**Product**
A small table-top robot arm with five joints and a two-finger gripper. It copies a hand-moved leader arm, or runs a learned program, over USB.

**Who needs it and why**
- University and school robotics labs that run five to twenty arms side by side.
- They run and repair the arms themselves. Students crash them weekly, and a dead arm stops a course.

**What it must do**
- Pick and place 80 g anywhere in its reach, with rests between moves.
- Reach at least 280 mm from shoulder to fingertips.
- Grip blocks up to 25 mm wide.
- Turn at least 130° to each side at the base and at the wrist.
- Follow a person's hand: every joint at 300°/s or more, unloaded.
- Go limp when power is cut. It need not hold its pose.

**Size and mass**
- Under 400 g, so that a crash does little harm.
- Base footprint within 200 x 120 mm, leads aside.

**What it connects to**
- Table edge: an ordinary screw clamp with a 25 mm foot.
- Supply: 12 V, 72 W mains adapter with a 5.5 x 2.1 mm barrel plug. Some labs use a bench supply with bare wires.
- Computer: USB-C.

**Environment**
- Dry rooms, 15 to 30 °C.

**Repair**
- Any joint drive exchanged with hand tools in 30 minutes.
- A broken structural part replaced within a day by the lab's own workshop.
- No supply or data lead may depend on settings in software to stay within its current rating.

**Volume and cost**
- 300 arms a year.
- Parts and bought items under 300 dollars an arm.

**Design reasoning**

**What a stretched arm asks**

The worst static case is the arm held out level with 80 g in the fingers. I divide the reach into about 109 mm from shoulder to elbow, 100.5 mm from elbow to wrist, 45 mm from wrist to the roll joint's output face, and 68 mm of finger. That is 323 mm to the tip. The pads grip about 321 mm from the shoulder and 211 mm from the elbow.

At the elbow the load gives 0.08 x 9.81 x 0.211 = 0.17 N m. I put everything beyond the elbow at 130 g and its moment at 0.13 N m, so the elbow needs 0.30 N m. At the shoulder the load gives 0.25 N m, the parts beyond the elbow 0.27 N m and the upper arm about 0.04 N m: 0.56 N m in all.

The second case is the crash. Nothing limits a drive's output, so each link must bear at least the stall torque of its joint.

**Six drives for the money**

I could keep the motors in the base and drive the joints by belts. That lightens the arm, but adds pulleys, shafts and bearings, and makes a repair a re-tensioning job. Instead I screw each link to the output of a bus servo. Motor, gears, encoder and controller come as one closed unit, and its own bearing carries the joint.

Two sizes suit. The large one (XL430-W250, 12 V) weighs 57 g, stalls at 1.5 N m and turns at 366°/s. The small one (XL330-M288, 5 V) weighs 18 g, stalls at 0.52 N m and turns at 618°/s. For moves with rests I rate each at half of stall.

- **Shoulder, J2:** 0.56 N m is above the small servo's stall, so this is a large one, rated at 0.75.
- **Base, J1:** there is no gravity torque, but its output bearing takes the whole overturning moment of 0.56 N m, and up to 1.5 N m when the shoulder stalls in a crash. I use the large one for its wider 20.5 mm horn.
- **Elbow, J3:** 0.30 N m against 0.26 rated. A large servo would settle it, at 39 g more, a bigger cradle and fork, and about twice the servo's price. The cost aim decides for the small one, with a shortfall at full stretch. So the forearm must become 30 mm shorter, and its lead trough shorter to suit: load and outer servos alone then ask (0.08 + 0.054) x 9.81 x 0.03 = 0.04 N m less, which leaves 0.26. That is the rating with nothing to spare, on guessed masses. It also leaves only 24 mm between the forearm's throat and J4's pocket, where the trough now takes 32 mm. I still have to work out a way for J5's lead there that the wrist bracket doesn't pinch when the hand swings back.
- **Wrist pitch, J4:** about 0.13 N m against 0.26.
- **Wrist roll, J5:** under 0.02 N m of torque. It has no second support, so its bearing also carries about 0.06 N m of bending, and about 0.3 N m when a blocked fingertip stalls the wrist pitch.
- **Jaw, J6:** 0.52 N m over 55 mm gives about 9 N at stall. Holding 80 g at a friction of 0.3 needs 1.3 N.

J2, J3, J4 and J6 get an idler disc on the back, so that a fork holds them from both sides.

**Links a lab can remake**

At 300 arms a year, seven moulds don't pay. Bent aluminium would work for the brackets, but few labs could replace one within a day. I print all seven links in PLA. Five are shaped around a flat face that they lie on without supports; the two fingers need some. The upper arm lies on a flat back and the forearm on a flat underside, so that the layers run along the link.

In the two long links the stresses are low against about 50 MPa for PLA along its layers. With the shoulder stalled, if the upper arm's horn-side cheek (2.4 x 26 mm) carries everything, it sees 1,500 / (2.4 x 26² / 6) = 5.5 MPa. The forearm's cheek, 2.5 x 16.4 mm, sees 4.6 MPa at 0.52 N m. Across their holes these rise to 7.3 and 8.9 MPa. The other links are still to be worked out, first the wrist bracket, whose ears stand across the layers.

Every fork uses the same scheme. It is 0.2 mm wider than the servo with its idler, and the horn side is the datum. A small saddle inside the cheek stops against the horn's rim and centres it. The horn side is screwed first; then the idler is turned by its rim until its holes line up.

The elbow should go past straight, which it reaches at about 81° of lift, so I allow 115°. There the top of J3's cradle reaches about 19 mm along the forearm, and I cut the forearm's throat to 22 mm.

**One jaw moves**

Two parallel jaws would grip blocks more squarely, but need a rack or linkage. I make one finger fixed and put the other straight on J6. Fully open, the tips stand about 88 mm apart. On a 25 mm block the jaw stands about 27° open, so the pads aren't parallel there.

**Boards and the clamp share the base**

J1 stands in the front of a channel 80 mm long. The tail stays free for the clamp, with 29 mm between the walls. The two boards lie either side of the tail, which makes the base 159 mm wide. Stacking them behind J1 would take the clamp's place.

The bus board takes the barrel plug, a screw terminal for bench supplies, a second one for the stop button, and USB-C. The converter makes 5 V. At stall the large servos draw 2 x 1.4 = 2.8 A and the converter 2.7 A, together 5.5 A of the adapter's 6.

Servo plugs are rated 3 A. Four small servos on one lead would draw 6 A, so there are two 5 V branches: J3 with J4, and J5 with J6, each 3 A at stall. Both 12 V leads leave the bus board by a larger latched plug that fits no servo. Their pole order and fuses are the same, so the two may change places.

Leads run outside the links in free loops. That is to allow ±150° at base and wrist, and most leads can be changed with every link in place. Troughs in the upper arm and forearm hold the long ones, and a fence on the elbow cradle keeps J4's lead out of the forearm's sweep.

**Putting it together**

J1 comes first, because its sockets face the floor: both leads come up through the windows in the base's floor, which the larger plug wouldn't pass, and are plugged in while J1 is held above. Then it is screwed down from below. Shoulder bracket, J2, upper arm, J3, forearm and J4 follow in order. J5 must be screwed to the wrist bracket before that goes onto J4, which would hide two of the screws. Then come the hand, J6, the jaw, the boards and the other leads.

**Check against the brief**

- **80 g anywhere in reach:** missed at full stretch. The elbow is within its rating up to about 170 mm out; stretched level it runs at 58% of stall, for seconds only. About 60 g is within the rating there. Whether the shorter forearm brings 80 g within it is to be tested, with the parts weighed.
- **Reach:** met, 323 mm, and 293 mm with the shorter forearm. How far the hand then still folds is to be tested.
- **25 mm blocks:** the opening is met; the hold on pads at an angle is to be tested.
- **Turning:** ±150° at both by the layout; that the leads and the clamp leave both ends free is to be tested. There are no hard stops, so a software fault could wind up the leads. A peg on the base and one on the wrist bracket must stop these joints just past 150°; neither is in the model yet.
- **Speed:** met, 366°/s at the slowest joints.
- **Limp without power:** met, there are no brakes. The arm drops, and cutting the 12 V supply is the only stop besides a command. A finger caught 20 mm from the shoulder's axis as the stretched arm comes down is held with (1.5 + 0.56) / 0.02 = 103 N, so a latching stop button breaks the 12 V behind both inlets. It is a loose bought unit in its own housing, with a contact for at least 6 A at 12 V DC, wired to its terminal on the bus board. It stands within the user's reach but outside the arm's sweep, and without it the arm gets no power. The weight then still presses with 0.56 / 0.02 = 28 N, until someone lifts the arm.
- **Mass:** not shown. I estimate 350 g of the 400, 186 of it servos, if the thick prints are only part-filled inside. Their infill must be set and the parts weighed.
- **Footprint:** met, 159 x 80 mm.
- **Clamp and supply:** the clamp is met, with 29 x 30 mm of floor for its 25 mm foot. The supply isn't shown yet: 66 W of 72 at full stall takes the converter as 93% efficient, which its circuit must bear out.
- **USB:** to be tested; the socket is in place, but the boards' circuits aren't drawn yet.
- **Lead currents:** met at 12 V with all servos stalled, 2.8 A on 3 A plugs. The 5 V branches and their plugs have no margin, 3 A on 3 A, so each converter stage needs a hardware limit just below that, not drawn yet.
- **30-minute exchange:** to be tested. J1 is the slowest, since it must come out of the base to be unplugged.
- **Link replaced within a day:** to be tested; it needs a printer on site.
- **Temperature:** to be tested. PLA softens at about 55 to 60 °C, and a servo that holds a load gets warm.
- **Cost:** not costed; quotes must come before release. Small servos at four joints, links without tooling and the servos' own bearings serve it.

Two more weak spots remain. The servos' sockets are all alike, and 12 V can burn a 5 V servo. So the 12 V servo header on the bus board is of the larger latched type, which no 5 V servo's lead fits, and a blind plug closes J2's free socket. But the servo ends of the 12 V leads still fit a 5 V servo, and there only labels help, with joint and voltage at both ends of each lead, which the model lacks so far. A collar that lets those plugs only into an XL430 has to be worked out before release. The plastic gear trains have backlash that I haven't measured.

The model that follows doesn't have the shorter forearm, the two pegs or the collar yet, and that holds up its release.

design.py (build123d, millimetres) builds the pieces and their assembly, and ends with product, the parts list, where each made piece names the folder of its shop programs. Its other words: bodies: what moves as one, the first standing still; joins: how the copies of a body hold; joints: a tree, each at 0 in the pose drawn; cables: drawn only; order: each copy with the way it comes from, and how far; show: about six seconds of the product at work; stands: false if it is held, hung or bolted down; mounted: what a wall, door or bench holds; carries: the load of its use; yearly: how many are made in a year; spec: the ratings, loads, sizes and flows of such a product; drives: what moves each axis; tools: tool points with their payload. Part 1 of 2:

FILE: design.py
"""Follower arm: five axes and a jaw, six bus servos, seven printed links and two boards."""

import math

from build123d import *


# Shared sizes
PLATE = 3  # floors and plates of the prints
FIT = 0.1  # a servo's play in its pocket, each side
LEAD_IN = 0.4
M2_HOLE, M2_SINK, M2_CONE = 2.4, 4.4, 4.48  # clearance hole, counterbore and countersink
M25_HOLE, M25_SINK, M25_CONE = 2.9, 5.4, 5.6
SINK_FLOOR = 1.2  # what stays under a sunk M2 head
FORK_PLAY = 0.2  # between a fork and its idler; the horn's side is the datum
SADDLE_H, SADDLE_FOOT, SADDLE_R, JAW_SADDLE_R = 2, 3, 6, 4.5  # stop for the horn's rim inside each fork
TROUGH_LEN, TROUGH_W, TROUGH_DEPTH = 32, 5, 3  # holds one lead in a link's back
TROUGH_TAB, TROUGH_TAB_PITCH = (3, 3.5, 1.2), 8

# Large servo, Dynamixel XL430-W250: z is its axis, toward the horn, and the body runs along +y
BIG_W, BIG_LEN, BIG_H, BIG_NOSE, BIG_EDGE = 28.5, 46.5, 34, 11.25, 2
BIG_TAIL = BIG_LEN - BIG_NOSE
BIG_HORN_D, BIG_HORN_T, BIG_PCD = 20.5, 2, 16
BIG_SPAN = BIG_H / 2 + BIG_HORN_T  # from the middle to the face of horn or idler
BIG_WELL_D, BIG_WELL = 19.2, 2  # horn and idler reach into the case
BIG_CORNERS = [(x, y) for x in (-11, 11) for y in (-8, 32)]  # XL430 corner fixings, 22 x 40
BIG_RECESS_R, BIG_RECESS, BIG_THREAD = 3.8, 3, 9
BIG_PAD_R, BIG_PAD_REACH = 3.5, 3.6  # pads of the shoulder bracket that fill those recesses
SPIGOT_D, SPIGOT_H = 4.2, 1  # a spacer ring pushes into the back of the case
BIG_SIDE_HOLES = [(y, z) for y in (4, 28) for z in (-6, 6)]  # XL430 side fixings, 12 x 24
BIG_END_HOLES = [(x, y, 6) for x in (-8, 8) for y in (-BIG_NOSE, BIG_TAIL)]
BIG_FIXING_D, BIG_FIXING_DEPTH = 2.1, 3
BIG_LAMP, BIG_LABEL, BIG_LABEL_Y, BIG_MARK = (8, 3.2), (12.4, 7.6), 30.5, 5.6
BIG_SEAMS = (BIG_H / 2 - BIG_MARK, -12.5)
BIG_SLIT, BIG_SLIT_PITCH, BIG_SLIT_OFF = (1, 3.8, 0.8), 1.8, 3.7  # a pair beside each fixing hole: width, length and depth
BIG_SHAFT_D, BIG_SHAFT_LEN = 8, 6
BIG_SOCKET = (10.5, 14.6, -12.5)  # wire face of a plug
BIG_HUB_D, BIG_HUB_BORE, BIG_HUB_H = 10, 7, 2  # hollow hub of the idler

# Small servo, Dynamixel XL330-M288, in the same frame
SMALL_W, SMALL_LEN, SMALL_H, SMALL_NOSE, SMALL_EDGE = 20, 34, 23, 9.5, 1
SMALL_TAIL = SMALL_LEN - SMALL_NOSE
SMALL_HORN_D, SMALL_HORN_T, SMALL_PCD = 16, 3, 12
SMALL_SPAN = SMALL_H / 2 + SMALL_HORN_T
SMALL_WELL = 1
SMALL_ROW, SMALL_FORE, SMALL_AFT = 8, -7.5, 22.5  # XL330 corner fixings, 16 x 30
SMALL_CORNERS = [(x, y) for x in (-SMALL_ROW, SMALL_ROW) for y in (SMALL_FORE, SMALL_AFT)]
SMALL_SEAMS = (7.8, -6.4)
SMALL_CATCHES = (-3.8, 19.2)
SMALL_LAMP, SMALL_LABEL, SMALL_LABEL_Y = (5, 2), (13.4, 8), 17.5
SMALL_SHAFT_D, SMALL_SHAFT_LEN = 6, 4
SMALL_SOCKET = (8.1, 9.7, -9)
SMALL_HUB_D, SMALL_HUB_H, SMALL_CAP_T = 6.5, 1, 0.7
PILOT, PILOT_DEPTH = 1.6, 8  # takes a 2 mm tapping screw
GROOVE, SEAM_W = 0.35, 0.3  # depth of seams, marks and windows in the cases

# Bus plug and header, JST EH, three poles: ground, supply, data
POLE_PITCH, PIN, PIN_LEN = 2.5, 0.64, 3.5
PLUG_W, PLUG_T, PLUG_LEN, PLUG_FLANGE = 9.5, 3.8, 6.5, 1.5
NOSE_W, NOSE_T, KEY_W = 8, 2.8, 1.2
HEADER_W, HEADER_H = 10, 6
WIRE_D = 1.3  # AWG 22

# Link plug and header, JST VH, three poles: data, 12 V, ground. For both 12 V leads of the bus board; no 5 V servo's lead fits it
LINK_PITCH, LINK_POST, LINK_POST_H, LINK_TAIL, LINK_DRILL = 3.96, 1.14, 10.9, 3.7, 1.7
LINK_W, LINK_BACK, LINK_FACE, LINK_BASE, LINK_H = 11.8, -4.8, 2, 3.2, 16.5
LINK_LOCK_W, LINK_LOCK_T, LINK_LOCK_H, LINK_CATCH, LINK_BARB, LINK_LATCH_W = 9.4, 1.1, 9.4, 7.4, 0.6, 6
LINK_WIRE_Y = -1.2

# Base
BASE_W, BASE_FRONT, BASE_REAR, BASE_H, BASE_WALL = 37, -12, 68, 9, 4
NOTCH_Y, NOTCH_W, NOTCH_H = 14, 12, 6
SPINE_W = 14  # floor between the two cable notches
STOP_T, STOP_H = 2, 2  # rib behind J1
DECK_X, DECK_FRONT = 68, 31
BOSS_D, BOSS_H, BOSS_HEX = 8, 5, 5.2
SHELF_X, SHELF_FRONT, POST_LEG, POST_WALL, POST_H = -91.2, 36.6, 4.5, 2, 5

# Bus board and converter
BOARD_T, STANDOFF_H, STANDOFF_AF = 1.6, 8, 5
BUS_SIZE, BUS_CENTRE, BUS_HOLE_PITCH, BUS_HOLE_D, BUS_CORNER = (42, 33), (45.2, 49.4), (37, 28), 2.7, 2
BUS_HOLES = [(i * BUS_HOLE_PITCH[0] / 2, j * BUS_HOLE_PITCH[1] / 2) for i in (-1, 1) for j in (-1, 1)]
BUS_HEADER, BUS_LINK, BUS_JACK, BUS_TERMINAL, BUS_STOP, BUS_USB = (8, -12.6), (-5, -12.6), (9.5, 5), (-0.6, 11.5), (16, -2), (-10, 12.9)
CONVERTER_SIZE, CONVERTER_CORNER = (68, 27), 1
CONVERTER_CENTRE = ((SHELF_X - BASE_W / 2) / 2, (SHELF_FRONT + BASE_REAR) / 2)
CONVERTER_INLET, CONVERTER_OUTLETS = (28.5, 0), [(-30, -6.5), (-30, 6.5)]
CONVERTER_HOLES, CONVERTER_HOLE_D = [(29.5, -10.3), (29.5, 10.3), (-24.5, 0)], 2.2  # it fits one way only
STUD_D, STUD_H, STUD_PILOT, STUD_BORE = 5.4, 3.2, 1.6, 5.2  # the converter's seats keep its pins off the shelf
TERMINAL_PITCH, TERMINAL_SIZE, TERMINAL_BACK, TERMINAL_ENTRY = 3.5, (7, 7.6, 9), -3.1, 3.2  # Phoenix PT 1,5/2-3,5-H
TERMINAL_TAIL, TERMINAL_DRILL = 4.5, 1.2
JACK_TAGS = [((0, 0), 3, 0), ((0, 6), 2.3, 0), ((-4.5, 7), 2.5, 90), ((4.5, 7), 2.5, 90)]  # PJ-063AH: place, length and turn of each slot
JACK_SLOT, JACK_PEG, JACK_PEG_D = 1, (0, 9), 1.6
HEADER_DRILL = 0.95
USB_W, USB_LEN, USB_H, USB_WALL = 8.9, 7.3, 3.3, 0.3
USB_LEGS, USB_SLOT = [(x, y) for x in (-4.3, 4.3) for y in (-3, 1.2)], (1.6, 0.6)

# Shoulder bracket: z = 0 on the J1 horn
TRAY_W, TRAY_LIP_W, TRAY_FRONT, TRAY_REAR, TRAY_H = 38.8, 37, -14.5, 38.8, 11
TRAY_LEDGE, TRAY_LOW, TRAY_LIP_Y, TRAY_LUG_Y, TRAY_LUG_R = 2, 4, -9, 27, 6.5
TRAY_RELIEF_R = 12.5  # the front lip gives way to the fork's saddle
SHOULDER_Z = PLATE + BIG_W / 2

# Upper arm: origin on J2, z toward the elbow
ELBOW_AHEAD, ELBOW_UP = 14.8, 108.3
FORK_R, FORK_W, FORK_GAP, FORK_BORE = 13, 44.2, 39.4, 8
FORK_SADDLE_TURN = 40  # toward the back, so that the saddle misses the bracket's front screw at full lean
ARCH_SPRING, ARCH_RISE = 22, 15.3
RELIEF_Z = 19.8
ARCH_RELIEF = [(4, 38, 33, 16), (FORK_R, 39, 36.5, 12)]  # y, width, height, corner
CRADLE_W, CRADLE_FRONT, CRADLE_TOP = 29.4, 2, 119.8
CRADLE_FLOOR = ELBOW_UP - SMALL_W / 2
FENCE_T, FENCE_LEN, FENCE_H, FENCE_TOP, FENCE_BARB = 1.5, 6.4, 4.5, 1, 0.5  # keeps the lead of J4 out of the cheek's sweep
FENCE_ROOT, FENCE_RUN = 1, 4  # it thickens outward at its root
UPPER_TROUGH_X, UPPER_TROUGH_Z = 3.6, 60
UPPER_FACE = [(-FORK_R, 18), (-10, 28.5), (-6.2, 35.5), (-1.3, 45.5), (1, 53), (CRADLE_FRONT, 62)]  # y, z
UPPER_FLANK = [(FORK_W / 2, 35.2), (19.7, 43.7), (15.9, 51.4), (12.9, 58.2), (11.6, 65.5), (13.5, 82.6), (CRADLE_W / 2, CRADLE_FLOOR)]  # x, z

# Forearm: origin on J3, -y toward the wrist
WRIST_AHEAD, WRIST_UP = 100.5, 2.7
CHEEK_R, CHEEK_W, CHEEK_GAP = 8.2, 35, 30
BEAM_TOP, BEAM_END, TAPER_START = 14.7, -82.8, -9
THROAT, THROAT_R, BEAM_CREASE = 22, 3.5, -24
BEAM_POCKET = SMALL_TAIL + FIT - WRIST_AHEAD
BEAM_TROUGH_X, BEAM_TROUGH_Y = 6, -43
BEAM_FLANK = [(CHEEK_W / 2, TAPER_START), (16.2, -44), (CRADLE_W / 2, BEAM_POCKET)]  # x, y

# Wrist bracket: origin on J4, -z toward the hand
EAR_R, WRIST_DROP, WRIST_PLATE_W, WRIST_PLATE_END, ROLL_X = 9, 16, 22.4, -24.2, 1.4
WRIST_NOTCH_X, WRIST_NOTCH_W, WRIST_NOTCH_DEPTH, WRIST_BEVEL = -7.7, 13, 6.5, 1.5
ROLL_FACE = WRIST_DROP + PLATE + SMALL_H + SMALL_HORN_T

# Fixed finger: z = 0 on the J5 horn; moving jaw: origin on J6
JAW_X, JAW_DROP = 7.5, PLATE + FIT + SMALL_W / 2
HAND_BACK, HAND_END, HAND_WALL, HAND_FLOOR = -20.2, 17.8, -9.1, -31.3
HAND_LUG_R, PAD_X, PAD_TOP, TIP_Z = 2.7, -9, -63.2, -68.4
HAND_LUG_GAP = 1.3  # the lug's counterbore is open toward the horn, to this far past its centre, where its rim is two beads thick
FINGER_BACK = [(HAND_BACK, -55), (-18.5, -62), (-16.4, -66), (-13, TIP_Z)]  # x, z; the back is flat as far as it lies on the bed
FINGER_FACE = [(PAD_X, PAD_TOP), (-9.6, -60.5), (-11.1, -56.3), (-12.9, -51.8), (-13.8, -46.2), (-13.2, -41), (-10, -35), (HAND_WALL, HAND_FLOOR)]
TIP_TAPER = [(CHEEK_W / 2, -36.4), (14.2, -41.6), (10.6, -47.6), (8, -53.8), (6.2, -60), (4.4, -65), (2.7, -67.2), (0, TIP_Z + 0.3)]  # y, z; both fingers
ROLL_CONE = 4  # head of a countersunk 2 mm tapping screw
JAW_TIP = TIP_Z + JAW_DROP
JAW_BACK = [(CHEEK_R, 0), (7.6, -13.5), (6.5, -23.3), (3.8, -34.5), (1.4, -40.6), (-1.7, -46.5), (-5.2, -51.3), (-10, JAW_TIP)]  # x, z
JAW_FACE = [(-14.2, -50.5), (-12.4, -44.8), (-10, -40.3), (-7.7, -35.5), (-6.2, -28), (-6.3, -22), (-7.3, -14), (-CHEEK_R, 0)]
JAW_PAD_END, JAW_THROAT, JAW_FLAT = -14, 13.5, 7
JAW_SHUT = -2.6  # the pads meet at this angle

PAN, LEAN, LIFT, PITCH_UP, ROLL, GAPE = 15, 1, -4, 14, 0, 10.4
PAN_RANGE, LEAN_RANGE, ROLL_RANGE, GAPE_RANGE = (-150, 150), (-45, 145), (-150, 150), (0, 100)
LIFT_RANGE, PITCH_RANGE = (-85, 115), (-25, 150)

# Frames of the links
PAN_SERVO = Pos(0, 0, PLATE + BIG_H / 2)
TURRET = PAN_SERVO * Pos(0, 0, BIG_SPAN) * Rot(0, 0, PAN)
UPPER = TURRET * Pos(0, 0, SHOULDER_Z) * Rot(LEAN, 0, 0)
FORE = UPPER * Pos(0, -ELBOW_AHEAD, ELBOW_UP) * Rot(-LIFT, 0, 0)
WRIST = FORE * Pos(0, -WRIST_AHEAD, WRIST_UP) * Rot(-PITCH_UP, 0, 0)
HAND = WRIST * Pos(ROLL_X, 0, -ROLL_FACE) * Rot(0, 0, ROLL)
JAW = HAND * Pos(JAW_X, 0, -JAW_DROP) * Rot(0, -JAW_SHUT - GAPE, 0)
BUS = Pos(*BUS_CENTRE, PLATE + STANDOFF_H)
CONVERTER = Pos(*CONVERTER_CENTRE, PLATE + STUD_H)

# How each servo lies in the link that carries it
HORN_RIGHT, HORN_LEFT = Rot(0, 90, 0), Rot(0, -90, 0)
HORN_DOWN = Location(Plane((0, 0, 0), x_dir=(0, -1, 0), z_dir=(0, 0, -1)))
HORN_AHEAD = Location(Plane((0, 0, 0), x_dir=(0, 0, 1), z_dir=(0, -1, 0)))
FLIP = Rot(0, 180, 0)
SHOULDER_SERVO = Pos(0, 0, SHOULDER_Z) * HORN_RIGHT
ELBOW_SERVO = Pos(0, -ELBOW_AHEAD, ELBOW_UP) * HORN_LEFT
PITCH_SERVO = Pos(0, -WRIST_AHEAD, WRIST_UP) * HORN_LEFT
ROLL_SERVO = Pos(ROLL_X, 0, SMALL_SPAN - ROLL_FACE) * HORN_DOWN
JAW_SERVO = Pos(JAW_X, 0, -JAW_DROP) * HORN_AHEAD

# Where the troughs lie: x toward the hand, z into the link
UPPER_TROUGHS = [Location(Plane((s * UPPER_TROUGH_X, FORK_R, UPPER_TROUGH_Z), x_dir=(0, 0, 1), z_dir=(0, -1, 0))) for s in (1, -1)]
BEAM_TROUGH = Pos(BEAM_TROUGH_X, BEAM_TROUGH_Y, -CHEEK_R) * Rot(0, 0, -90)

ON_FLOOR = (Align.CENTER, Align.CENTER, Align.MIN)
HANGING = (Align.CENTER, Align.CENTER, Align.MAX)


def circle_of(pcd):
    return [(pcd / 2, 0), (0, pcd / 2), (-pcd / 2, 0), (0, -pcd / 2)]


def seats(servo, points, height, sides=(1, -1)):
    """Where screw heads bear, z outward: over a servo's points, on its horn side (1) and its back (-1)."""
    return [servo * Pos(x, y, side * height) * Rot(0, 90 - 90 * side, 0) for side in sides for x, y in points]


def socket(at, side):
    """A plug's place in a servo: it goes in along +z, its key toward the servo's side."""
    return Pos(side * at[0], at[1], at[2]) * Rot(0, 0, 90 - 90 * side)


SMALL_SEAT = SMALL_H / 2 + FIT + SINK_FLOOR
SMALL_AFT_PAIR = [p for p in SMALL_CORNERS if p[1] == SMALL_AFT]
BASE_SEATS = seats(Location(), BIG_CORNERS, 0, (-1,))
PAN_SEATS = seats(Location(), circle_of(BIG_PCD), PLATE, (1,))
TRAY_SEATS = seats(SHOULDER_SERVO, [p for p in BIG_CORNERS if p[0] > 0], BIG_H / 2 + FIT)
FORK_SEATS = seats(HORN_RIGHT, circle_of(BIG_PCD), FORK_W / 2)
CRADLE_SEATS = seats(ELBOW_SERVO, SMALL_AFT_PAIR, SMALL_SEAT)
CHEEK_SEATS = seats(HORN_LEFT, circle_of(SMALL_PCD), CHEEK_W / 2)
BEAM_SEATS = seats(PITCH_SERVO, SMALL_AFT_PAIR, SMALL_SEAT)
WRIST_SEATS = seats(ROLL_SERVO, SMALL_CORNERS, SMALL_H / 2 + SINK_FLOOR, (-1,))
ROLL_SEATS = seats(HORN_DOWN, circle_of(SMALL_PCD), PLATE, (1,))
HAND_SEATS = seats(JAW_SERVO, [*SMALL_AFT_PAIR, (SMALL_ROW, SMALL_FORE)], SMALL_SEAT)
JAW_SEATS = seats(HORN_AHEAD, circle_of(SMALL_PCD), CHEEK_W / 2)
BOSSES = [(BUS_CENTRE[0] + x, BUS_CENTRE[1] + y) for x, y in BUS_HOLES]
BOSS_SEATS = seats(Location(), BOSSES, 0, (-1,))

# Connectors on the boards: z = 0 on the board's top; a terminal's wires and a jack's plug come from +y
BUS_HEADER_PLACE, *OUTLET_PLACES = [Pos(x, y, BOARD_T) * Rot(0, 0, 180) for x, y in (BUS_HEADER, *CONVERTER_OUTLETS)]
HEADER_PLUG = Pos(0, 0, HEADER_H + PLUG_FLANGE) * Rot(180, 0, 0)
JACK_PLACE, BUS_TERMINAL_PLACE = Pos(*BUS_JACK, BOARD_T), Pos(*BUS_TERMINAL, BOARD_T)
BUS_STOP_PLACE, USB_PLACE = Pos(*BUS_STOP, BOARD_T) * Rot(0, 0, -90), Pos(*BUS_USB, BOARD_T)
BUS_LINK_PLACE, INLET_PLACE = Pos(*BUS_LINK, BOARD_T) * Rot(0, 0, 180), Pos(*CONVERTER_INLET, BOARD_T) * Rot(0, 0, -90)
TERMINAL_PINS = [(-TERMINAL_PITCH / 2, 0), (TERMINAL_PITCH / 2, 0)]
HEADER_PINS = [(0, -POLE_PITCH), (0, 0), (0, POLE_PITCH)]
LINK_PINS = [(-LINK_PITCH, 0), (0, 0), (LINK_PITCH, 0)]


def corner_pad(x, y, radius, reach):
    """Outline of a large servo's corner recess: round about its screw, open to the side and the end."""
    sx, sy = math.copysign(1, x), math.copysign(1, y)
    with BuildSketch() as outline:
        with Locations((x + sx * (reach - radius) / 2, y + sy * (reach - radius) / 2)):
            Rectangle(radius + reach, radius + reach)
        fillet(outline.vertices().sort_by_distance((x - sx * radius, y - sy * radius, 0))[0], radius)
    return outline.sketch


def edges_near(part, axis, points):
    """The edges along an axis that pass nearest to the points."""
    return [min(part.edges().filter_by(axis), key=lambda e: e.distance_to(p)) for p in points]


# Printed links

def make_base():
    inner = BASE_W - 2 * BASE_WALL
    with BuildPart() as base:
        with Locations((0, (BASE_FRONT + BASE_REAR) / 2)):  # channel: J1 in front, the table clamp behind
            Box(BASE_W, BASE_REAR - BASE_FRONT, BASE_H, align=ON_FLOOR)
            with Locations((0, 0, PLATE)):
                Box(inner, BASE_REAR - BASE_FRONT, BASE_H, align=ON_FLOOR, mode=Mode.SUBTRACT)
        chamfer(edges_near(base, Axis.Y, [(s * inner / 2, 0, BASE_H) for s in (-1, 1)]), LEAD_IN)
        with Locations((0, BIG_TAIL + FIT, PLATE)):  # J1 stops against this rib
            Box(inner, STOP_T, STOP_H, align=(Align.CENTER, Align.MIN, Align.MIN))
        chamfer(edges_near(base, Axis.X, [(0, BIG_TAIL, PLATE + STOP_H)]), LEAD_IN)
        with BuildSketch():  # deck of the bus board, shelf of the converter
            with Locations((BASE_W / 2, BASE_REAR)):
                Rectangle(DECK_X - BASE_W / 2, BASE_REAR - DECK_FRONT, align=(Align.MIN, Align.MAX))
            with Locations(CONVERTER_CENTRE):
                shelf = Rectangle(-SHELF_X - BASE_W / 2, BASE_REAR - SHELF_FRONT)
        extrude(amount=PLATE)
        with BuildSketch(Plane.XY.offset(PLATE)):  # corner posts
            with Locations(CONVERTER_CENTRE):
                Rectangle(shelf.width, shelf.rectangle_height)
                for along, across in ((POST_WALL, POST_WALL), (POST_LEG, 0), (0, POST_LEG)):
                    Rectangle(shelf.width - 2 * along, shelf.rectangle_height - 2 * across, mode=Mode.SUBTRACT)
        extrude(amount=POST_H)
        with Locations(*[CONVERTER * Pos(x, y) for x, y in CONVERTER_HOLES]):  # seats of the converter
            Cylinder(STUD_D / 2, STUD_H, align=HANGING)
            Hole(STUD_PILOT / 2, STUD_BORE)
        with Locations(*[(x, y, PLATE) for x, y in BOSSES]):
            Cylinder(BOSS_D / 2, BOSS_H, align=ON_FLOOR)
        with BuildSketch(Plane.XY.offset(PLATE)):  # pockets keep the standoffs from turning
            with Locations(*BOSSES):
                RegularPolygon(BOSS_HEX / 2, 6, major_radius=False)
        extrude(amount=BOSS_H, mode=Mode.SUBTRACT)
        for side in (-1, 1):  # the leads of J1 leave under the walls
            with BuildSketch(Plane.YZ.offset(side * SPINE_W / 2)):
                Polygon((NOTCH_Y - NOTCH_W / 2, 0), (NOTCH_Y + NOTCH_W / 2, 0), (NOTCH_Y, NOTCH_H), align=None)
            extrude(amount=side * BASE_W / 2, mode=Mode.SUBTRACT)
            with Locations((side * (SPINE_W + inner) / 4, NOTCH_Y)):  # window under the socket
                Box((inner - SPINE_W) / 2, NOTCH_W, PLATE, align=ON_FLOOR, mode=Mode.SUBTRACT)
        with Locations(*BASE_SEATS, *BOSS_SEATS):  # screws from below
            CounterSinkHole(M25_HOLE / 2, M25_CONE / 2, depth=BASE_H, counter_sink_angle=90)
    return base.part


def tray_pad(x, y, side):
    """Fills a corner recess of J2, in the servo's frame: it stands clear of the recess's floor, with a lead-in where the servo comes down."""
    with BuildPart() as pad:
        extrude(Pos(0, 0, side * (BIG_H / 2 + FIT)) * corner_pad(x, y, BIG_PAD_R, BIG_PAD_REACH), amount=BIG_RECESS, dir=(0, 0, -side))
        land = pad.faces().sort_by(Axis.Z)[0 if side > 0 else -1]
        chamfer(land.edges().sort_by_distance((0, BIG_LEN / 2 - BIG_NOSE, 0))[:3], 2 * LEAD_IN)
    return pad.part


def make_shoulder_bracket():
    inner = BIG_H + 2 * FIT
    with BuildPart() as tray:
        with BuildSketch(Plane.YZ):  # floor with its ledge, and the cheeks that rise to the rear lugs
            Polygon((TRAY_FRONT, 0), (TRAY_REAR, 0), (TRAY_REAR, TRAY_H), (0, TRAY_H), (0, TRAY_LOW), (TRAY_LIP_Y, TRAY_LEDGE), (TRAY_FRONT, TRAY_LEDGE), align=None)
        extrude(amount=TRAY_W / 2, both=True)
        with Locations((0, (TRAY_FRONT + TRAY_REAR) / 2)):
            Box(TRAY_LIP_W, TRAY_REAR - TRAY_FRONT, TRAY_H, align=ON_FLOOR)
        with Locations((0, (BIG_TAIL - BIG_NOSE) / 2, PLATE)):
            Box(inner, BIG_LEN + 4 * FIT, TRAY_H, align=ON_FLOOR, mode=Mode.SUBTRACT)
        chamfer(tray.faces().sort_by(Axis.Z)[-1].inner_wires()[0].edges(), LEAD_IN)
        with BuildSketch(Plane.YZ) as relief:  # the side walls give way to horn, idler, fork and plug
            with Locations((TRAY_LUG_Y, TRAY_LOW)):
                Rectangle(TRAY_LUG_Y - TRAY_LIP_Y, TRAY_H, align=(Align.MAX, Align.MIN))
            fillet(relief.vertices().group_by(Axis.X)[-1].sort_by(Axis.Y)[0], TRAY_LUG_R)
        extrude(amount=TRAY_W, both=True, mode=Mode.SUBTRACT)
        with Locations(SHOULDER_SERVO):
            Cylinder(TRAY_RELIEF_R, TRAY_W, align=ON_FLOOR, mode=Mode.SUBTRACT)
            add([tray_pad(x, y, side) for x, y in BIG_CORNERS[2:] for side in (-1, 1)])  # in the lower corner recesses of J2
        with Locations(*TRAY_SEATS):
            CounterBoreHole(M25_HOLE / 2, M25_SINK / 2, 0, depth=4)
        with Locations(*PAN_SEATS):  # XL430 horn, M2 on a circle of 16; the cones centre the bracket and turn it without play
            CounterSinkHole(M2_HOLE / 2, M2_CONE / 2, depth=PLATE, counter_sink_angle=90)
        Hole(FORK_BORE / 2, PLATE)
    return tray.part


def fork_seat(horn_d, span, gap, land_r, saddle_r=SADDLE_R):
    """What a fork has between its cheeks, in the servo's frame, with the link toward -x: a land for the horn and one for the idler,
    whose cones lead the fork on, and a saddle in which the horn's rim stops and centres it."""
    with BuildPart() as seat:
        with Locations((saddle_r - SADDLE_FOOT - horn_d / 2, 0, gap / 2)):
            Cone(saddle_r - SADDLE_H, saddle_r, SADDLE_H, align=HANGING)
        Cylinder(horn_d / 2 + FIT, 2 * span, mode=Mode.SUBTRACT)
        for side, height in ((1, gap / 2 - span), (-1, gap / 2 - span - FORK_PLAY)):
            with Locations(*seats(Location(), [(0, 0)], gap / 2, (side,))):
                Cone(land_r - height, land_r, height, align=HANGING)
    return seat.part


def trough():
    """The room for a lead in a link's back, with a tab from each side under which the wires are tucked."""
    with BuildPart() as room:
        with BuildSketch():
            RectangleRounded(TROUGH_LEN, TROUGH_W, 1)
        extrude(amount=TROUGH_DEPTH)
        with Locations(*[(s * TROUGH_TAB_PITCH / 2, s * (TROUGH_W - TROUGH_TAB[1]) / 2) for s in (-1, 1)]):
            Box(*TROUGH_TAB, align=ON_FLOOR, mode=Mode.SUBTRACT)
    return room.part


def make_upper_arm():
    with BuildPart() as arm:
        with BuildSketch(Plane.YZ):  # from the side: a flat back and a hollowed face
            with BuildLine():
                Polyline(UPPER_FACE[-1], (CRADLE_FRONT, CRADLE_TOP), (FORK_R, CRADLE_TOP), (FORK_R, 0))
                ThreePointArc((FORK_R, 0), (0, -FORK_R), (-FORK_R, 0))
                Line((-FORK_R, 0), UPPER_FACE[0])
                Spline(*UPPER_FACE, tangents=((0.1, 1), (0, 1)))
            make_face()
        extrude(amount=FORK_W, both=True)
        with BuildSketch(Plane.XZ):  # from the front: fork, waist and cradle
            with BuildLine():
                Polyline((0, -2 * FORK_R), (FORK_W / 2, -2 * FORK_R), UPPER_FLANK[0])
                Spline(*UPPER_FLANK, tangents=((-0.05, 1), (0, 1)))
                Polyline(UPPER_FLANK[-1], (CRADLE_W / 2, CRADLE_TOP + 1), (0, CRADLE_TOP + 1))
                mirror(about=Plane.YZ)
            make_face()
            with Locations((0, ARCH_SPRING)):
                Ellipse(FORK_GAP / 2, ARCH_RISE, mode=Mode.SUBTRACT)
                Rectangle(FORK_GAP, 4 * FORK_R, align=(Align.CENTER, Align.MAX), mode=Mode.SUBTRACT)
        extrude(amount=2 * FORK_R, both=True, mode=Mode.INTERSECT)
        for y, width, height, radius in ARCH_RELIEF:  # the arch's back clears J2 when the arm leans back
            with BuildSketch(Plane.XZ.offset(-y)):
                with Locations((0, RELIEF_Z)):
                    RectangleRounded(width, height, radius)
        loft(mode=Mode.SUBTRACT)
        with Locations(HORN_RIGHT * Rot(0, 0, -FORK_SADDLE_TURN)):
            add(fork_seat(BIG_HORN_D, BIG_SPAN, FORK_GAP, BIG_HORN_D / 2 + 0.5))
            Cylinder(FORK_BORE / 2, FORK_W, mode=Mode.SUBTRACT)
        with Locations((0, SMALL_TAIL + FIT - ELBOW_AHEAD, CRADLE_FLOOR)):  # pocket of J3
            Box(SMALL_H + 2 * FIT, SMALL_LEN, 2 * SMALL_W, align=(Align.CENTER, Align.MAX, Align.MIN), mode=Mode.SUBTRACT)
        chamfer(edges_near(arm, Axis.Z, [(s * SMALL_H / 2, CRADLE_FRONT, ELBOW_UP) for s in (-1, 1)]), LEAD_IN)
        with BuildSketch(Plane.XY.offset(ELBOW_UP + FENCE_TOP)):  # fence: the wires slip in past its barb and lie between it and J3
            with Locations((CRADLE_W / 2, CRADLE_FRONT)):
                barb = [(-FENCE_T, 2 * FENCE_BARB - FENCE_LEN), (-FENCE_T - FENCE_BARB, FENCE_BARB - FENCE_LEN), (-FENCE_T, -FENCE_LEN)]
                Polygon((0, FENCE_RUN), (-FENCE_T, 0), *barb, (0, -FENCE_LEN), (0, -FENCE_RUN), (FENCE_ROOT, 0), align=None)
        extrude(amount=FENCE_H, dir=(0, 0, -1))
        with Locations(*UPPER_TROUGHS):  # for the two 5 V leads
            add(trough(), mode=Mode.SUBTRACT)
        with Locations(*FORK_SEATS):  # XL430 horn and idler, M2 on a circle of 16
            Hole(M2_HOLE / 2, 4)
        with Locations(*CRADLE_SEATS):
            CounterBoreHole(M2_HOLE / 2, M2_SINK / 2, 0, depth=PLATE)
    return arm.part


def make_forearm():
    rise = math.atan2(BEAM_TOP, BEAM_CREASE) - math.acos(CHEEK_R / math.hypot(BEAM_TOP, BEAM_CREASE))
    tangent = (CHEEK_R * math.cos(rise), CHEEK_R * math.sin(rise))
    with BuildPart() as beam:
        with BuildSketch(Plane.YZ):  # from the side: a flat underside, and a top that falls to the fork
            with BuildLine():
                Polyline(tangent, (BEAM_CREASE, BEAM_TOP), (BEAM_END, BEAM_TOP), (BEAM_END, -CHEEK_R), (0, -CHEEK_R))
                ThreePointArc((0, -CHEEK_R), (CHEEK_R, 0), tangent)
            make_face()
        extrude(amount=CHEEK_W, both=True)
        with BuildSketch():  # from above: fork, taper and cradle
            with BuildLine():
                Polyline((0, 2 * CHEEK_R), (CHEEK_W / 2, 2 * CHEEK_R), BEAM_FLANK[0])
                Spline(*BEAM_FLANK, tangents=((-0.02, -1), (-0.03, -1)))
                Polyline(BEAM_FLANK[-1], (CRADLE_W / 2, BEAM_END - 1), (0, BEAM_END - 1))
                mirror(about=Plane.YZ)
            make_face()
            RectangleRounded(CHEEK_GAP, 2 * THROAT, THROAT_R, mode=Mode.SUBTRACT)
            with Locations((0, BEAM_POCKET)):  # pocket of J4
                Rectangle(SMALL_H + 2 * FIT, SMALL_LEN, align=(Align.CENTER, Align.MAX), mode=Mode.SUBTRACT)
        extrude(amount=2 * BEAM_TOP, both=True, mode=Mode.INTERSECT)
        chamfer(edges_near(beam, Axis.Z, [(s * SMALL_H / 2, BEAM_END, 0) for s in (-1, 1)]), LEAD_IN)
        with Locations(HORN_LEFT * Rot(0, 0, 90)):
            add(fork_seat(SMALL_HORN_D, SMALL_SPAN, CHEEK_GAP, SMALL_HORN_D / 2))
        with Locations(BEAM_TROUGH):  # for the lead of J5
            add(trough(), mode=Mode.SUBTRACT)
        with Locations(*CHEEK_SEATS):  # XL330 horn and idler, four screws on a circle of 12
            Hole(M2_HOLE / 2, 4)
        with Locations(*BEAM_SEATS):
            CounterBoreHole(M2_HOLE / 2, M2_SINK / 2, 0, depth=PLATE)
    return beam.part


def make_wrist_bracket():
    with BuildPart() as wrist:
        with Locations((CHEEK_W / 2, 0, -WRIST_DROP)):
            Box(CHEEK_W / 2 - WRIST_PLATE_END, WRIST_PLATE_W, PLATE, align=(Align.MAX, Align.CENTER, Align.MAX))
        chamfer(edges_near(wrist, Axis.X, [(0, WRIST_PLATE_W / 2, -WRIST_DROP)]), WRIST_BEVEL)  # clears J4 when the hand swings back
        with Locations(*[(WRIST_NOTCH_X, s * WRIST_PLATE_W / 2, -WRIST_DROP) for s in (-1, 1)]):  # over the sockets of J5
            Box(WRIST_NOTCH_W, 2 * WRIST_NOTCH_DEPTH, 2 * PLATE, mode=Mode.SUBTRACT)
        for side in (-1, 1):  # ears
            with BuildSketch(Plane.YZ.offset(side * CHEEK_GAP / 2)):
                Circle(EAR_R)
                Rectangle(2 * EAR_R, WRIST_DROP, align=(Align.CENTER, Align.MAX))
            extrude(amount=side * (CHEEK_W - CHEEK_GAP) / 2)
        with Locations(HORN_LEFT):
            add(fork_seat(SMALL_HORN_D, SMALL_SPAN, CHEEK_GAP, SMALL_HORN_D / 2 + 0.5))
        with Locations(*CHEEK_SEATS):
            Hole(M2_HOLE / 2, 4)
        with Locations(*WRIST_SEATS):  # XL330 corner fixings, 16 x 30
            CounterBoreHole(M2_HOLE / 2, M2_SINK / 2, 0, depth=PLATE)
    return wrist.part


def tip_taper(drop):
    """Both fingers as seen along x: full width at the root, narrowing to a round tip."""
    points = [(y, z + drop) for y, z in TIP_TAPER]
    with BuildSketch(Plane.YZ) as outline:
        with BuildLine():
            flank = Spline(*points, *[(-y, z) for y, z in points[-2::-1]], tangents=((-0.65, -1), (-0.65, 1)))
            Polyline(flank @ 1, (-CHEEK_W / 2, 2 * CHEEK_R), (CHEEK_W / 2, 2 * CHEEK_R), flank @ 0)
        make_face()
    return outline.sketch


def make_fixed_finger():
    lug = (JAW_X - SMALL_FORE, SMALL_ROW - JAW_DROP)
    with BuildPart() as hand:
        with BuildSketch(Plane.XZ) as side:  # top plate, wall and finger
            with BuildLine():
                Polyline(FINGER_FACE[-1], (HAND_WALL, -PLATE), (HAND_END, -PLATE), (HAND_END, 0), (HAND_BACK, 0), FINGER_BACK[0])
                Spline(*FINGER_BACK, tangents=((0.17, -1), (1, -0.35)))
                Polyline(FINGER_BACK[-1], (PAD_X, TIP_Z), FINGER_FACE[0])
                Spline(*FINGER_FACE, tangents=((-0.1, 1), (0, 1)))
            make_face()
            fillet(side.vertices().sort_by_distance((HAND_WALL, -PLATE, 0))[0], 2)
            with Locations((lug[0] - HAND_LUG_R, lug[1] - HAND_LUG_R)):  # lug of the third screw
                Rectangle(HAND_END - lug[0] + HAND_LUG_R, HAND_LUG_R - lug[1], align=Align.MIN)
            fillet(side.vertices().sort_by_distance((lug[0] - HAND_LUG_R, lug[1] - HAND_LUG_R, 0))[0], HAND_LUG_R)
        extrude(amount=CRADLE_W / 2, both=True)
        extrude(tip_taper(0), amount=CHEEK_W, both=True, mode=Mode.INTERSECT)
        with Locations((JAW_X - SMALL_TAIL - FIT, 0, -PLATE)):  # pocket of J6, deep enough to pass it under the lugs
            Box(2 * SMALL_LEN, SMALL_H + 2 * FIT, -HAND_FLOOR - PLATE, align=(Align.MIN, Align.CENTER, Align.MAX), mode=Mode.SUBTRACT)
        with BuildSketch(Plane.XY.offset(-2 * PLATE)):  # lead-in
            with Locations(*[(HAND_WALL, s * (SMALL_H / 2 + FIT)) for s in (-1, 1)]):
                RegularPolygon(LEAD_IN, 4)
        extrude(amount=-SMALL_W, mode=Mode.SUBTRACT)
        with Locations(*HAND_SEATS):
            CounterBoreHole(M2_HOLE / 2, M2_SINK / 2, 0, depth=PLATE)
        with Locations(*[(lug[0] + HAND_LUG_GAP, s * (SMALL_SEAT + PLATE / 2), lug[1] + HAND_LUG_GAP) for s in (-1, 1)]):  # opens the lugs' counterbores
            Box(2 * HAND_LUG_R, PLATE, 2 * HAND_LUG_R, align=(Align.MAX, Align.CENTER, Align.MAX), mode=Mode.SUBTRACT)
        with Locations(*ROLL_SEATS):  # XL330 horn, four screws on a circle of 12; the cones centre the hand
            CounterSinkHole(M2_HOLE / 2, ROLL_CONE / 2, depth=PLATE, counter_sink_angle=90)
    return hand.part


def make_moving_jaw():
    with BuildPart() as jaw:
        with BuildSketch(Plane.XZ):
            with BuildLine():
                ThreePointArc(JAW_FACE[-1], (0, CHEEK_R), JAW_BACK[0])
                Spline(*JAW_BACK, tangents=((-0.02, -1), (-1, -0.7)))
                Polyline(JAW_BACK[-1], (JAW_PAD_END, JAW_TIP), JAW_FACE[0])
                Spline(*JAW_FACE, tangents=((0.2, 1), (-0.02, 1)))
            make_face()
        extrude(amount=CHEEK_W, both=True)
        extrude(tip_taper(JAW_DROP), amount=CHEEK_W, both=True, mode=Mode.INTERSECT)
        with Locations((0, 0, -JAW_THROAT)):
            Box(CHEEK_W, CHEEK_GAP, CHEEK_W, align=ON_FLOOR, mode=Mode.SUBTRACT)
        with Locations(HORN_AHEAD):  # a narrow saddle, which passes the hand's lug at full gape
            add(fork_seat(SMALL_HORN_D, SMALL_SPAN, CHEEK_GAP, SMALL_HORN_D / 2, JAW_SADDLE_R))
        with Locations(Rot(0, -45, 0) * Pos(JAW_FLAT, 0, 0)):  # flat that leaves the lug's screw free
            Box(2, CHEEK_W, 1.2 * CHEEK_R, align=(Align.MIN, Align.CENTER, Align.CENTER), mode=Mode.SUBTRACT)
        with Locations(*JAW_SEATS):
            Hole(M2_HOLE / 2, 4)
    return jaw.part


# Servos

def socket_room():
    """What a plug's nose fills in a header, less the three pins, in the plug's frame."""
    with BuildPart() as room:
        with Locations((0, 0, PLUG_FLANGE)):
            Box(NOSE_T + 0.1, NOSE_W + 0.1, PLUG_LEN - PLUG_FLANGE, align=ON_FLOOR)
            with Locations((NOSE_T / 2, 0)):  # the open side takes the plug's key
                Box(2, NOSE_W - 1, PLUG_LEN - PLUG_FLANGE, align=ON_FLOOR)
        with Locations(*[(x, y, PLUG_LEN) for x, y in HEADER_PINS]):
            Cylinder(PIN / 2, PIN_LEN, align=HANGING, mode=Mode.SUBTRACT)
    return room.part


def make_large_servo_case():
    top = BIG_H / 2
    with BuildPart() as case:
        with Locations((0, BIG_LEN / 2 - BIG_NOSE)):
            Box(BIG_W, BIG_LEN, BIG_H)
        chamfer(case.edges().filter_by(Axis.Z), BIG_EDGE)
        for z in BIG_SEAMS:  # between the three shells
            with BuildSketch(Plane.XY.offset(z)):
                with Locations((0, BIG_LEN / 2 - BIG_NOSE)):
                    Rectangle(BIG_W + 1, BIG_LEN + 1)
                    RectangleRounded(BIG_W - 2 * GROOVE, BIG_LEN - 2 * GROOVE, 1.7 * BIG_EDGE, mode=Mode.SUBTRACT)
            extrude(amount=SEAM_W / 2, both=True, mode=Mode.SUBTRACT)
        for side in (-1, 1):
            for x, y in BIG_CORNERS:
                extrude(Pos(0, 0, side * top) * corner_pad(x, y, BIG_RECESS_R, BIG_RECESS_R), amount=BIG_RECESS, dir=(0, 0, -side), mode=Mode.SUBTRACT)
        with Locations(*seats(Location(), BIG_CORNERS, top - BIG_RECESS)):
            Hole(1.25, BIG_THREAD)
        with Locations(*seats(Location(), BIG_CORNERS, top - BIG_RECESS, (-1,))):  # for the spacer rings
            Hole(SPIGOT_D / 2, SPIGOT_H + FIT)
        with Locations(*seats(Location(), [(0, 0)], top)):
            Hole(BIG_WELL_D / 2, BIG_WELL)
        with Locations((0, 0, top - BIG_WELL)):  # bush of the output shaft
            Hole(BIG_SHAFT_D / 2 + 0.05, BIG_SHAFT_LEN)
        with Locations((0, 0, BIG_WELL - top)):  # hub of the idler; the cap's barb catches behind its bore
            Cylinder(BIG_HUB_D / 2, BIG_HUB_H, align=HANGING)
            Hole(BIG_HUB_BORE / 2, BIG_HUB_H)
            with Locations((0, 0, 1)):
                Cylinder(BIG_HUB_BORE / 2 + 0.6, 2.5, align=ON_FLOOR, mode=Mode.SUBTRACT)
        with Locations(*[Pos(s * BIG_W / 2, y, z) * HORN_RIGHT for s in (-1, 1) for y, z in BIG_SIDE_HOLES]):
            Hole(BIG_FIXING_D / 2, BIG_FIXING_DEPTH)
        with Locations(*[Pos(*hole) * HORN_AHEAD for hole in BIG_END_HOLES]):
            Hole(BIG_FIXING_D / 2, BIG_FIXING_DEPTH)
        width, length, depth = BIG_SLIT
        with Locations(*[(s * BIG_W / 2, y, z - math.copysign(BIG_SLIT_OFF, z)) for s in (-1, 1) for y, z in BIG_SIDE_HOLES]):  # slits beside the fixing holes
            with GridLocations(0, BIG_SLIT_PITCH, 1, 2):
                Box(2 * depth, width, length, mode=Mode.SUBTRACT)
        with Locations(*[(x, y, z - BIG_SLIT_OFF) for x, y, z in BIG_END_HOLES]):
            with GridLocations(BIG_SLIT_PITCH, 0, 2, 1):
                Box(width, 2 * depth, length, mode=Mode.SUBTRACT)
        with Locations((0, -BIG_NOSE, -top)):  # lamp window
            Box(BIG_LAMP[0], 2 * GROOVE, BIG_LAMP[1], align=ON_FLOOR, mode=Mode.SUBTRACT)
        with Locations((0, -BIG_NOSE, top)):  # zero mark
            Box(GROOVE, 2 * GROOVE, BIG_MARK, align=HANGING, mode=Mode.SUBTRACT)
        with Locations((0, BIG_LABEL_Y, top)):  # label field
            Box(*BIG_LABEL, 2 * GROOVE, mode=Mode.SUBTRACT)
        with Locations(socket(BIG_SOCKET, 1), socket(BIG_SOCKET, -1)):
            with Locations((0, 0, PLUG_FLANGE)):  # open to the back, with a window in the side
                Box(PLUG_T + 0.6, HEADER_W + 0.4, 8, align=HANGING, mode=Mode.SUBTRACT)
                Box(PLUG_T + 1, HEADER_W + 0.4, 4.4, align=(Align.MIN, Align.CENTER, Align.MAX), mode=Mode.SUBTRACT)
            add(socket_room(), mode=Mode.SUBTRACT)
    return case.part


def make_large_servo_horn():
    with BuildPart() as horn:
        with BuildSketch(Plane.XZ):
            root, under = BIG_H / 2 - BIG_WELL, BIG_H / 2 + 0.4
            Polygon((0, root - BIG_SHAFT_LEN), (BIG_SHAFT_D / 2, root - BIG_SHAFT_LEN), (BIG_SHAFT_D / 2, root), (BIG_WELL_D / 2 - 0.1, root), (BIG_WELL_D / 2 - 0.1, under), (BIG_HORN_D / 2, under), (BIG_HORN_D / 2, BIG_SPAN), (0, BIG_SPAN), align=None)
        revolve(axis=Axis.Z)
        chamfer(horn.edges().group_by(Axis.Z)[-1], 0.3)
        with Locations(*[(x, y, BIG_SPAN) for x, y in circle_of(BIG_PCD)]):
            Hole(1, BIG_HORN_T + BIG_WELL)
    return horn.part


def make_large_idler():
    with BuildPart() as idler:
        with BuildSketch(Plane.XZ):
            root, under, bore, step = BIG_WELL - BIG_H / 2, -BIG_H / 2 - 0.4, BIG_HUB_D / 2 + 0.05, BIG_WELL - BIG_H / 2 - BIG_HUB_H + 0.1
            Polygon((bore, root), (BIG_WELL_D / 2 - 0.1, root), (BIG_WELL_D / 2 - 0.1, under), (BIG_HORN_D / 2, under), (BIG_HORN_D / 2, -BIG_SPAN), (6.2, -BIG_SPAN), (6.2, step), (bore, step), align=None)
        revolve(axis=Axis.Z)
        chamfer(idler.edges().group_by(Axis.Z)[0], 0.3)
        with Locations(*[(x, y, -BIG_SPAN) for x, y in circle_of(BIG_PCD)]):
            Hole(1, BIG_HORN_T + BIG_WELL)
    return idler.part

def make_large_idler_cap():
    root, stem = BIG_WELL - BIG_H / 2, BIG_HUB_BORE / 2 - 0.03
    seat = root - BIG_HUB_H
    with BuildPart() as cap:
        with BuildSketch(Plane.XZ):
            Polygon((2.6, seat - 1), (6, seat - 1), (6, seat), (stem, seat), (stem, root + 1), (stem + 0.35, root + 1), (stem - 0.2, root + 3), (2.6, root + 3), align=None)
        revolve(axis=Axis.Z)
        with Locations(Pos(0, 0, seat + 0.5), Pos(0, 0, seat + 0.5) * Rot(0, 0, 90)):  # four springy fingers
            Box(10, 2, 8, align=ON_FLOOR, mode=Mode.SUBTRACT)
    return cap.part


def make_spacer_ring():
    reach = BIG_W / 2 - BIG_CORNERS[-1][0]
    with BuildPart() as ring:  # fills a corner recess of J1 flush, under its screw
        extrude(corner_pad(0, 0, BIG_PAD_R, reach), amount=BIG_RECESS)
        chamfer(edges_near(ring, Axis.Z, [(reach, reach, 0)]), BIG_EDGE)
        Cylinder(SPIGOT_D / 2 + 0.02, BIG_RECESS + SPIGOT_H, align=ON_FLOOR)
        chamfer(ring.faces().sort_by(Axis.Z)[-1].edges(), 0.3)
        Hole(M25_HOLE / 2)
    return ring.part


def make_small_servo_case():
    top = SMALL_H / 2
    with BuildPart() as case:
        with Locations((0, SMALL_LEN / 2 - SMALL_NOSE)):
            Box(SMALL_W, SMALL_LEN, SMALL_H)
        chamfer(case.edges().filter_by(Axis.Z), SMALL_EDGE)
        for z in SMALL_SEAMS:  # between the three shells
            with BuildSketch(Plane.XY.offset(z)):
                with Locations((0, SMALL_LEN / 2 - SMALL_NOSE)):
                    Rectangle(SMALL_W + 1, SMALL_LEN + 1)
                    RectangleRounded(SMALL_W - 2 * GROOVE, SMALL_LEN - 2 * GROOVE, 1.8, mode=Mode.SUBTRACT)
            extrude(amount=SEAM_W / 2, both=True, mode=Mode.SUBTRACT)
        with Locations(*seats(Location(), SMALL_CORNERS, top)):
            Hole(PILOT / 2, PILOT_DEPTH)
        with Locations(*seats(Location(), [(0, 0)], top)):
            Hole(SMALL_HORN_D / 2 + 0.1, SMALL_WELL)
        with Locations((0, 0, top - SMALL_WELL)):  # bush of the output shaft
            Hole(SMALL_SHAFT_D / 2 + 0.05, SMALL_SHAFT_LEN)
        with Locations((0, 0, SMALL_WELL - top)):  # hub of the idler
            Cylinder(SMALL_HUB_D / 2, SMALL_HUB_H, align=HANGING)
            Hole(1.05, 5.5)
        with Locations(*[(s * SMALL_W / 2, y, top) for s in (-1, 1) for y in SMALL_CATCHES]):  # catch notches of the front shell
            Box(2, 3, 2.6, mode=Mode.SUBTRACT)
        with Locations((0, -SMALL_NOSE, -top)):  # lamp window
            Box(SMALL_LAMP[0], 2 * GROOVE, SMALL_LAMP[1], align=ON_FLOOR, mode=Mode.SUBTRACT)
        with Locations((0, -SMALL_NOSE, top)):  # zero mark
            Box(GROOVE, 2 * GROOVE, top - SMALL_SEAMS[0], align=HANGING, mode=Mode.SUBTRACT)
        with Locations((0, SMALL_LABEL_Y, top)):  # label field
            Box(*SMALL_LABEL, 2 * GROOVE, mode=Mode.SUBTRACT)
        with Locations(socket(SMALL_SOCKET, 1), socket(SMALL_SOCKET, -1)):
            with Locations((-PLUG_T / 2 - 0.3, 0, PLUG_FLANGE)):
                Box(8, HEADER_W + 0.4, 8, align=(Align.MIN, Align.CENTER, Align.MAX), mode=Mode.SUBTRACT)
            with Locations((PLUG_T / 2, 0, 0)):
                Box(0.8, HEADER_W + 0.4, PLUG_LEN + 0.8, align=ON_FLOOR, mode=Mode.SUBTRACT)
            add(socket_room(), mode=Mode.SUBTRACT)
    return case.part


def make_small_servo_horn():
    root = SMALL_H / 2 - SMALL_WELL
    with BuildPart() as horn:
        with Locations((0, 0, root)):
            Cylinder(SMALL_HORN_D / 2, SMALL_HORN_T + SMALL_WELL, align=ON_FLOOR)
            Cylinder(SMALL_SHAFT_D / 2, SMALL_SHAFT_LEN, align=HANGING)
        chamfer(horn.edges().group_by(Axis.Z)[-1], 0.3)
        with Locations(*[(x, y, SMALL_SPAN) for x, y in circle_of(SMALL_PCD)]):
            Hole(PILOT / 2, SMALL_HORN_T + SMALL_WELL)
    return horn.part


def make_small_idler():
    with BuildPart() as idler:
        with Locations((0, 0, -SMALL_SPAN)):
            Cylinder(SMALL_HORN_D / 2, SMALL_HORN_T + SMALL_WELL, align=ON_FLOOR)
        chamfer(idler.edges().group_by(Axis.Z)[0], 0.3)
        with Locations(Pos(0, 0, -SMALL_SPAN) * FLIP):
            CounterBoreHole(SMALL_HUB_D / 2 + 0.05, 4.4, SMALL_HORN_T + SMALL_WELL - SMALL_HUB_H + 0.1)
            with Locations(*circle_of(SMALL_PCD)):
                Hole(PILOT / 2)
    return idler.part


def make_small_idler_cap():
    with BuildPart() as cap:
        with Locations((0, 0, SMALL_WELL - SMALL_H / 2 - SMALL_HUB_H)):
            Cylinder(4.25, SMALL_CAP_T, align=HANGING)
        Hole(1.4, SMALL_H)
    return cap.part


# Boards and connectors

def spots(place, points):
    return [tuple((place * Pos(x, y)).position)[:2] for x, y in points]


def make_bus_board():
    holes = [(BUS_HOLES, BUS_HOLE_D), (spots(JACK_PLACE, [JACK_PEG]), JACK_PEG_D), (spots(BUS_TERMINAL_PLACE, TERMINAL_PINS), TERMINAL_DRILL)]
    holes += [(spots(BUS_STOP_PLACE, TERMINAL_PINS), TERMINAL_DRILL), *((spots(p, LINK_PINS), LINK_DRILL) for p in (BUS_HEADER_PLACE, BUS_LINK_PLACE))]
    with BuildPart() as board:
        with BuildSketch():
            RectangleRounded(*BUS_SIZE, BUS_CORNER)
            for points, drill in holes:
                with Locations(*points):
                    Circle(drill / 2, mode=Mode.SUBTRACT)
            for at, length, turn in JACK_TAGS:
                with Locations(*spots(JACK_PLACE, [at])):
                    SlotOverall(length, JACK_SLOT, turn, mode=Mode.SUBTRACT)
            with Locations(*spots(USB_PLACE, USB_LEGS)):
                SlotOverall(*USB_SLOT, 90, mode=Mode.SUBTRACT)
        extrude(amount=BOARD_T)
    return board.part


def make_converter_board():
    holes = [(CONVERTER_HOLES, CONVERTER_HOLE_D), (spots(INLET_PLACE, LINK_PINS), LINK_DRILL), *((spots(p, HEADER_PINS), HEADER_DRILL) for p in OUTLET_PLACES)]
    with BuildPart() as board:
        with BuildSketch():
            RectangleRounded(*CONVERTER_SIZE, CONVERTER_CORNER)
            for points, drill in holes:
                with Locations(*points):
                    Circle(drill / 2, mode=Mode.SUBTRACT)
        extrude(amount=BOARD_T)
    return board.part


def make_bus_plug():
    with BuildPart() as plug:
        Box(PLUG_T, PLUG_W, PLUG_FLANGE, align=ON_FLOOR)
        chamfer(plug.edges().filter_by(Axis.Z), 0.4)
        Box(NOSE_T, NOSE_W, PLUG_LEN, align=ON_FLOOR)
        chamfer(plug.edges().group_by(Axis.Z)[-1], 0.3)
        with Locations((NOSE_T / 2, -POLE_PITCH / 2), (NOSE_T / 2, POLE_PITCH / 2)):  # key ribs
            Box(PLUG_T - NOSE_T, KEY_W, PLUG_LEN - 1, align=ON_FLOOR)
        with Locations(*[(x, y, PLUG_LEN) for x, y in HEADER_PINS]):  # contacts grip the pins
            Hole(PIN / 2 - 0.01, PIN_LEN + 0.5)
    return plug.part


def make_bus_header():
    with BuildPart() as header:
        Box(PLUG_T + 0.4, HEADER_W, HEADER_H, align=ON_FLOOR)
        add(HEADER_PLUG * socket_room(), mode=Mode.SUBTRACT)
        with Locations(*HEADER_PINS):
            Cylinder(PIN / 2, 3.2, align=HANGING)
    return header.part


def make_link_header():
    wall = LINK_FACE + LINK_LOCK_T
    with BuildPart() as header:
        with Locations((0, LINK_BACK)):
            Box(LINK_W, LINK_FACE - LINK_BACK, LINK_BASE, align=(Align.CENTER, Align.MIN, Align.MIN))
        with BuildSketch(Plane.YZ):  # lock wall with its ramp; it keys the plug too
            Polygon((LINK_FACE, 0), (wall, 0), (wall, LINK_CATCH), (wall + LINK_BARB, LINK_CATCH), (wall, LINK_LOCK_H), (LINK_FACE, LINK_LOCK_H), align=None)
        extrude(amount=LINK_LOCK_W / 2, both=True)
        with Locations(*[(x, y, -LINK_TAIL) for x, y in LINK_PINS]):
            Box(LINK_POST, LINK_POST, LINK_TAIL + LINK_POST_H, align=ON_FLOOR)
    return header.part


def make_link_plug():
    inner = LINK_FACE + LINK_LOCK_T + LINK_BARB + FIT
    outer, root, hook = inner + LINK_LOCK_T, LINK_H - 3, LINK_CATCH - FIT
    with BuildPart() as plug:  # in its header's frame
        with Locations((0, LINK_BACK, LINK_BASE)):
            Box(LINK_W, LINK_FACE - FIT - LINK_BACK, LINK_H - LINK_BASE, align=(Align.CENTER, Align.MIN, Align.MIN))
        chamfer(plug.edges().group_by(Axis.Z)[0], 0.3)
        with Locations(*[(x, y, LINK_BASE) for x, y in LINK_PINS]):
            Box(LINK_POST + FIT, LINK_POST + FIT, LINK_POST_H, align=ON_FLOOR, mode=Mode.SUBTRACT)
        with BuildSketch(Plane.YZ):  # latch: a thumb on its top lifts the hook
            Polygon((inner, root), (inner, hook), (inner - LINK_BARB, hook), (inner, hook - 1.6), (outer, hook - 1.6), (outer, LINK_H), (inner, LINK_H), (inner, root + 1), (LINK_FACE - FIT, root + 1), (LINK_FACE - FIT, root), align=None)
        extrude(amount=LINK_LATCH_W / 2, both=True)
    return plug.part


def make_screw_terminal():
    width, depth, height = TERMINAL_SIZE
    with BuildPart() as terminal:
        with Locations((0, TERMINAL_BACK + depth / 2)):
            Box(width, depth, height, align=ON_FLOOR)
        chamfer(terminal.edges().filter_by(Axis.X).group_by(Axis.Z)[-1], 1.4)
        with Locations(*TERMINAL_PINS):
            Cylinder(0.45, TERMINAL_TAIL, align=HANGING)
            with Locations((0, depth / 2, TERMINAL_ENTRY)):
                Box(2.4, depth + 2, 2.8, mode=Mode.SUBTRACT)
            with Locations((0, 0, height)):  # clamp screws
                Hole(1.4, 1.2)
                Box(0.5, 2.6, 3.6, mode=Mode.SUBTRACT)
    return terminal.part


def make_dc_jack():
    front, length, width, axis = 12, 13, 10, 6.5  # for a barrel plug 5.5 x 2.1
    with BuildPart() as jack:
        with Locations((0, front)):
            Box(width, 3.5, 11, align=(Align.CENTER, Align.MAX, Align.MIN))
            Box(width, length, axis, align=(Align.CENTER, Align.MAX, Align.MIN))
        with Locations(Pos(0, front, axis) * Rot(90, 0, 0)):
            Cylinder(4, length, align=ON_FLOOR)
            Hole(3.2, 9.5)
            with Locations((0, 0, 1)):
                Cylinder(1, 9, align=ON_FLOOR)
        for at, slot, turn in JACK_TAGS:
            with Locations(Pos(*at) * Rot(0, 0, turn)):
                Box(slot - 0.6, 0.4, 3.2, align=HANGING)
        with Locations(JACK_PEG):
            Cylinder(JACK_PEG_D / 2 - FIT, BOARD_T, align=HANGING)
    return jack.part


def make_usb_socket():
    with BuildPart() as usb:
        with BuildSketch(Plane.XZ):
            with Locations((0, USB_H / 2)):
                RectangleRounded(USB_W, USB_H, 1.3)
        extrude(amount=USB_LEN / 2, both=True)
        with BuildSketch(Plane.XZ.offset(-USB_LEN / 2)):  # mouth, with the tongue in it
            with Locations((0, USB_H / 2)):
                RectangleRounded(USB_W - 2 * USB_WALL, USB_H - 2 * USB_WALL, 1)
                Rectangle(6.7, 0.7, mode=Mode.SUBTRACT)
        extrude(amount=6, mode=Mode.SUBTRACT)
        with Locations(*[(x, y, USB_H / 2) for x, y in USB_LEGS]):
            Box(0.2, 1, USB_H / 2 + 1.4, align=HANGING)
    return usb.part


def make_standoff():
    with BuildPart() as standoff:
        with BuildSketch():
            RegularPolygon(STANDOFF_AF / 2, 6, major_radius=False)
            Circle(1.25, mode=Mode.SUBTRACT)
        extrude(amount=STANDOFF_H)
    return standoff.part


# Screws

def pan_screw(d, length, head_d, head_h, point):
    """Pan head with a cross recess; point: how far the tip is tapered, and by how much a side."""
    with BuildPart() as screw:
        with BuildSketch(Plane.XZ):
            with BuildLine():
                Polyline((head_d / 2, 0.45 * head_h), (head_d / 2, 0), (d / 2, 0), (d / 2, point[0] - length), (d / 2 - point[1], -length), (0, -length), (0, head_h), (0.3 * head_d, head_h))
                RadiusArc((0.3 * head_d, head_h), (head_d / 2, 0.45 * head_h), 0.7 * head_h)
            make_face()
        revolve(axis=Axis.Z)
        with Locations(Pos(0, 0, head_h), Pos(0, 0, head_h) * Rot(0, 0, 90)):
            Box(0.52 * head_d, 0.12 * head_d, 1.2 * head_h, mode=Mode.SUBTRACT)
    return screw.part
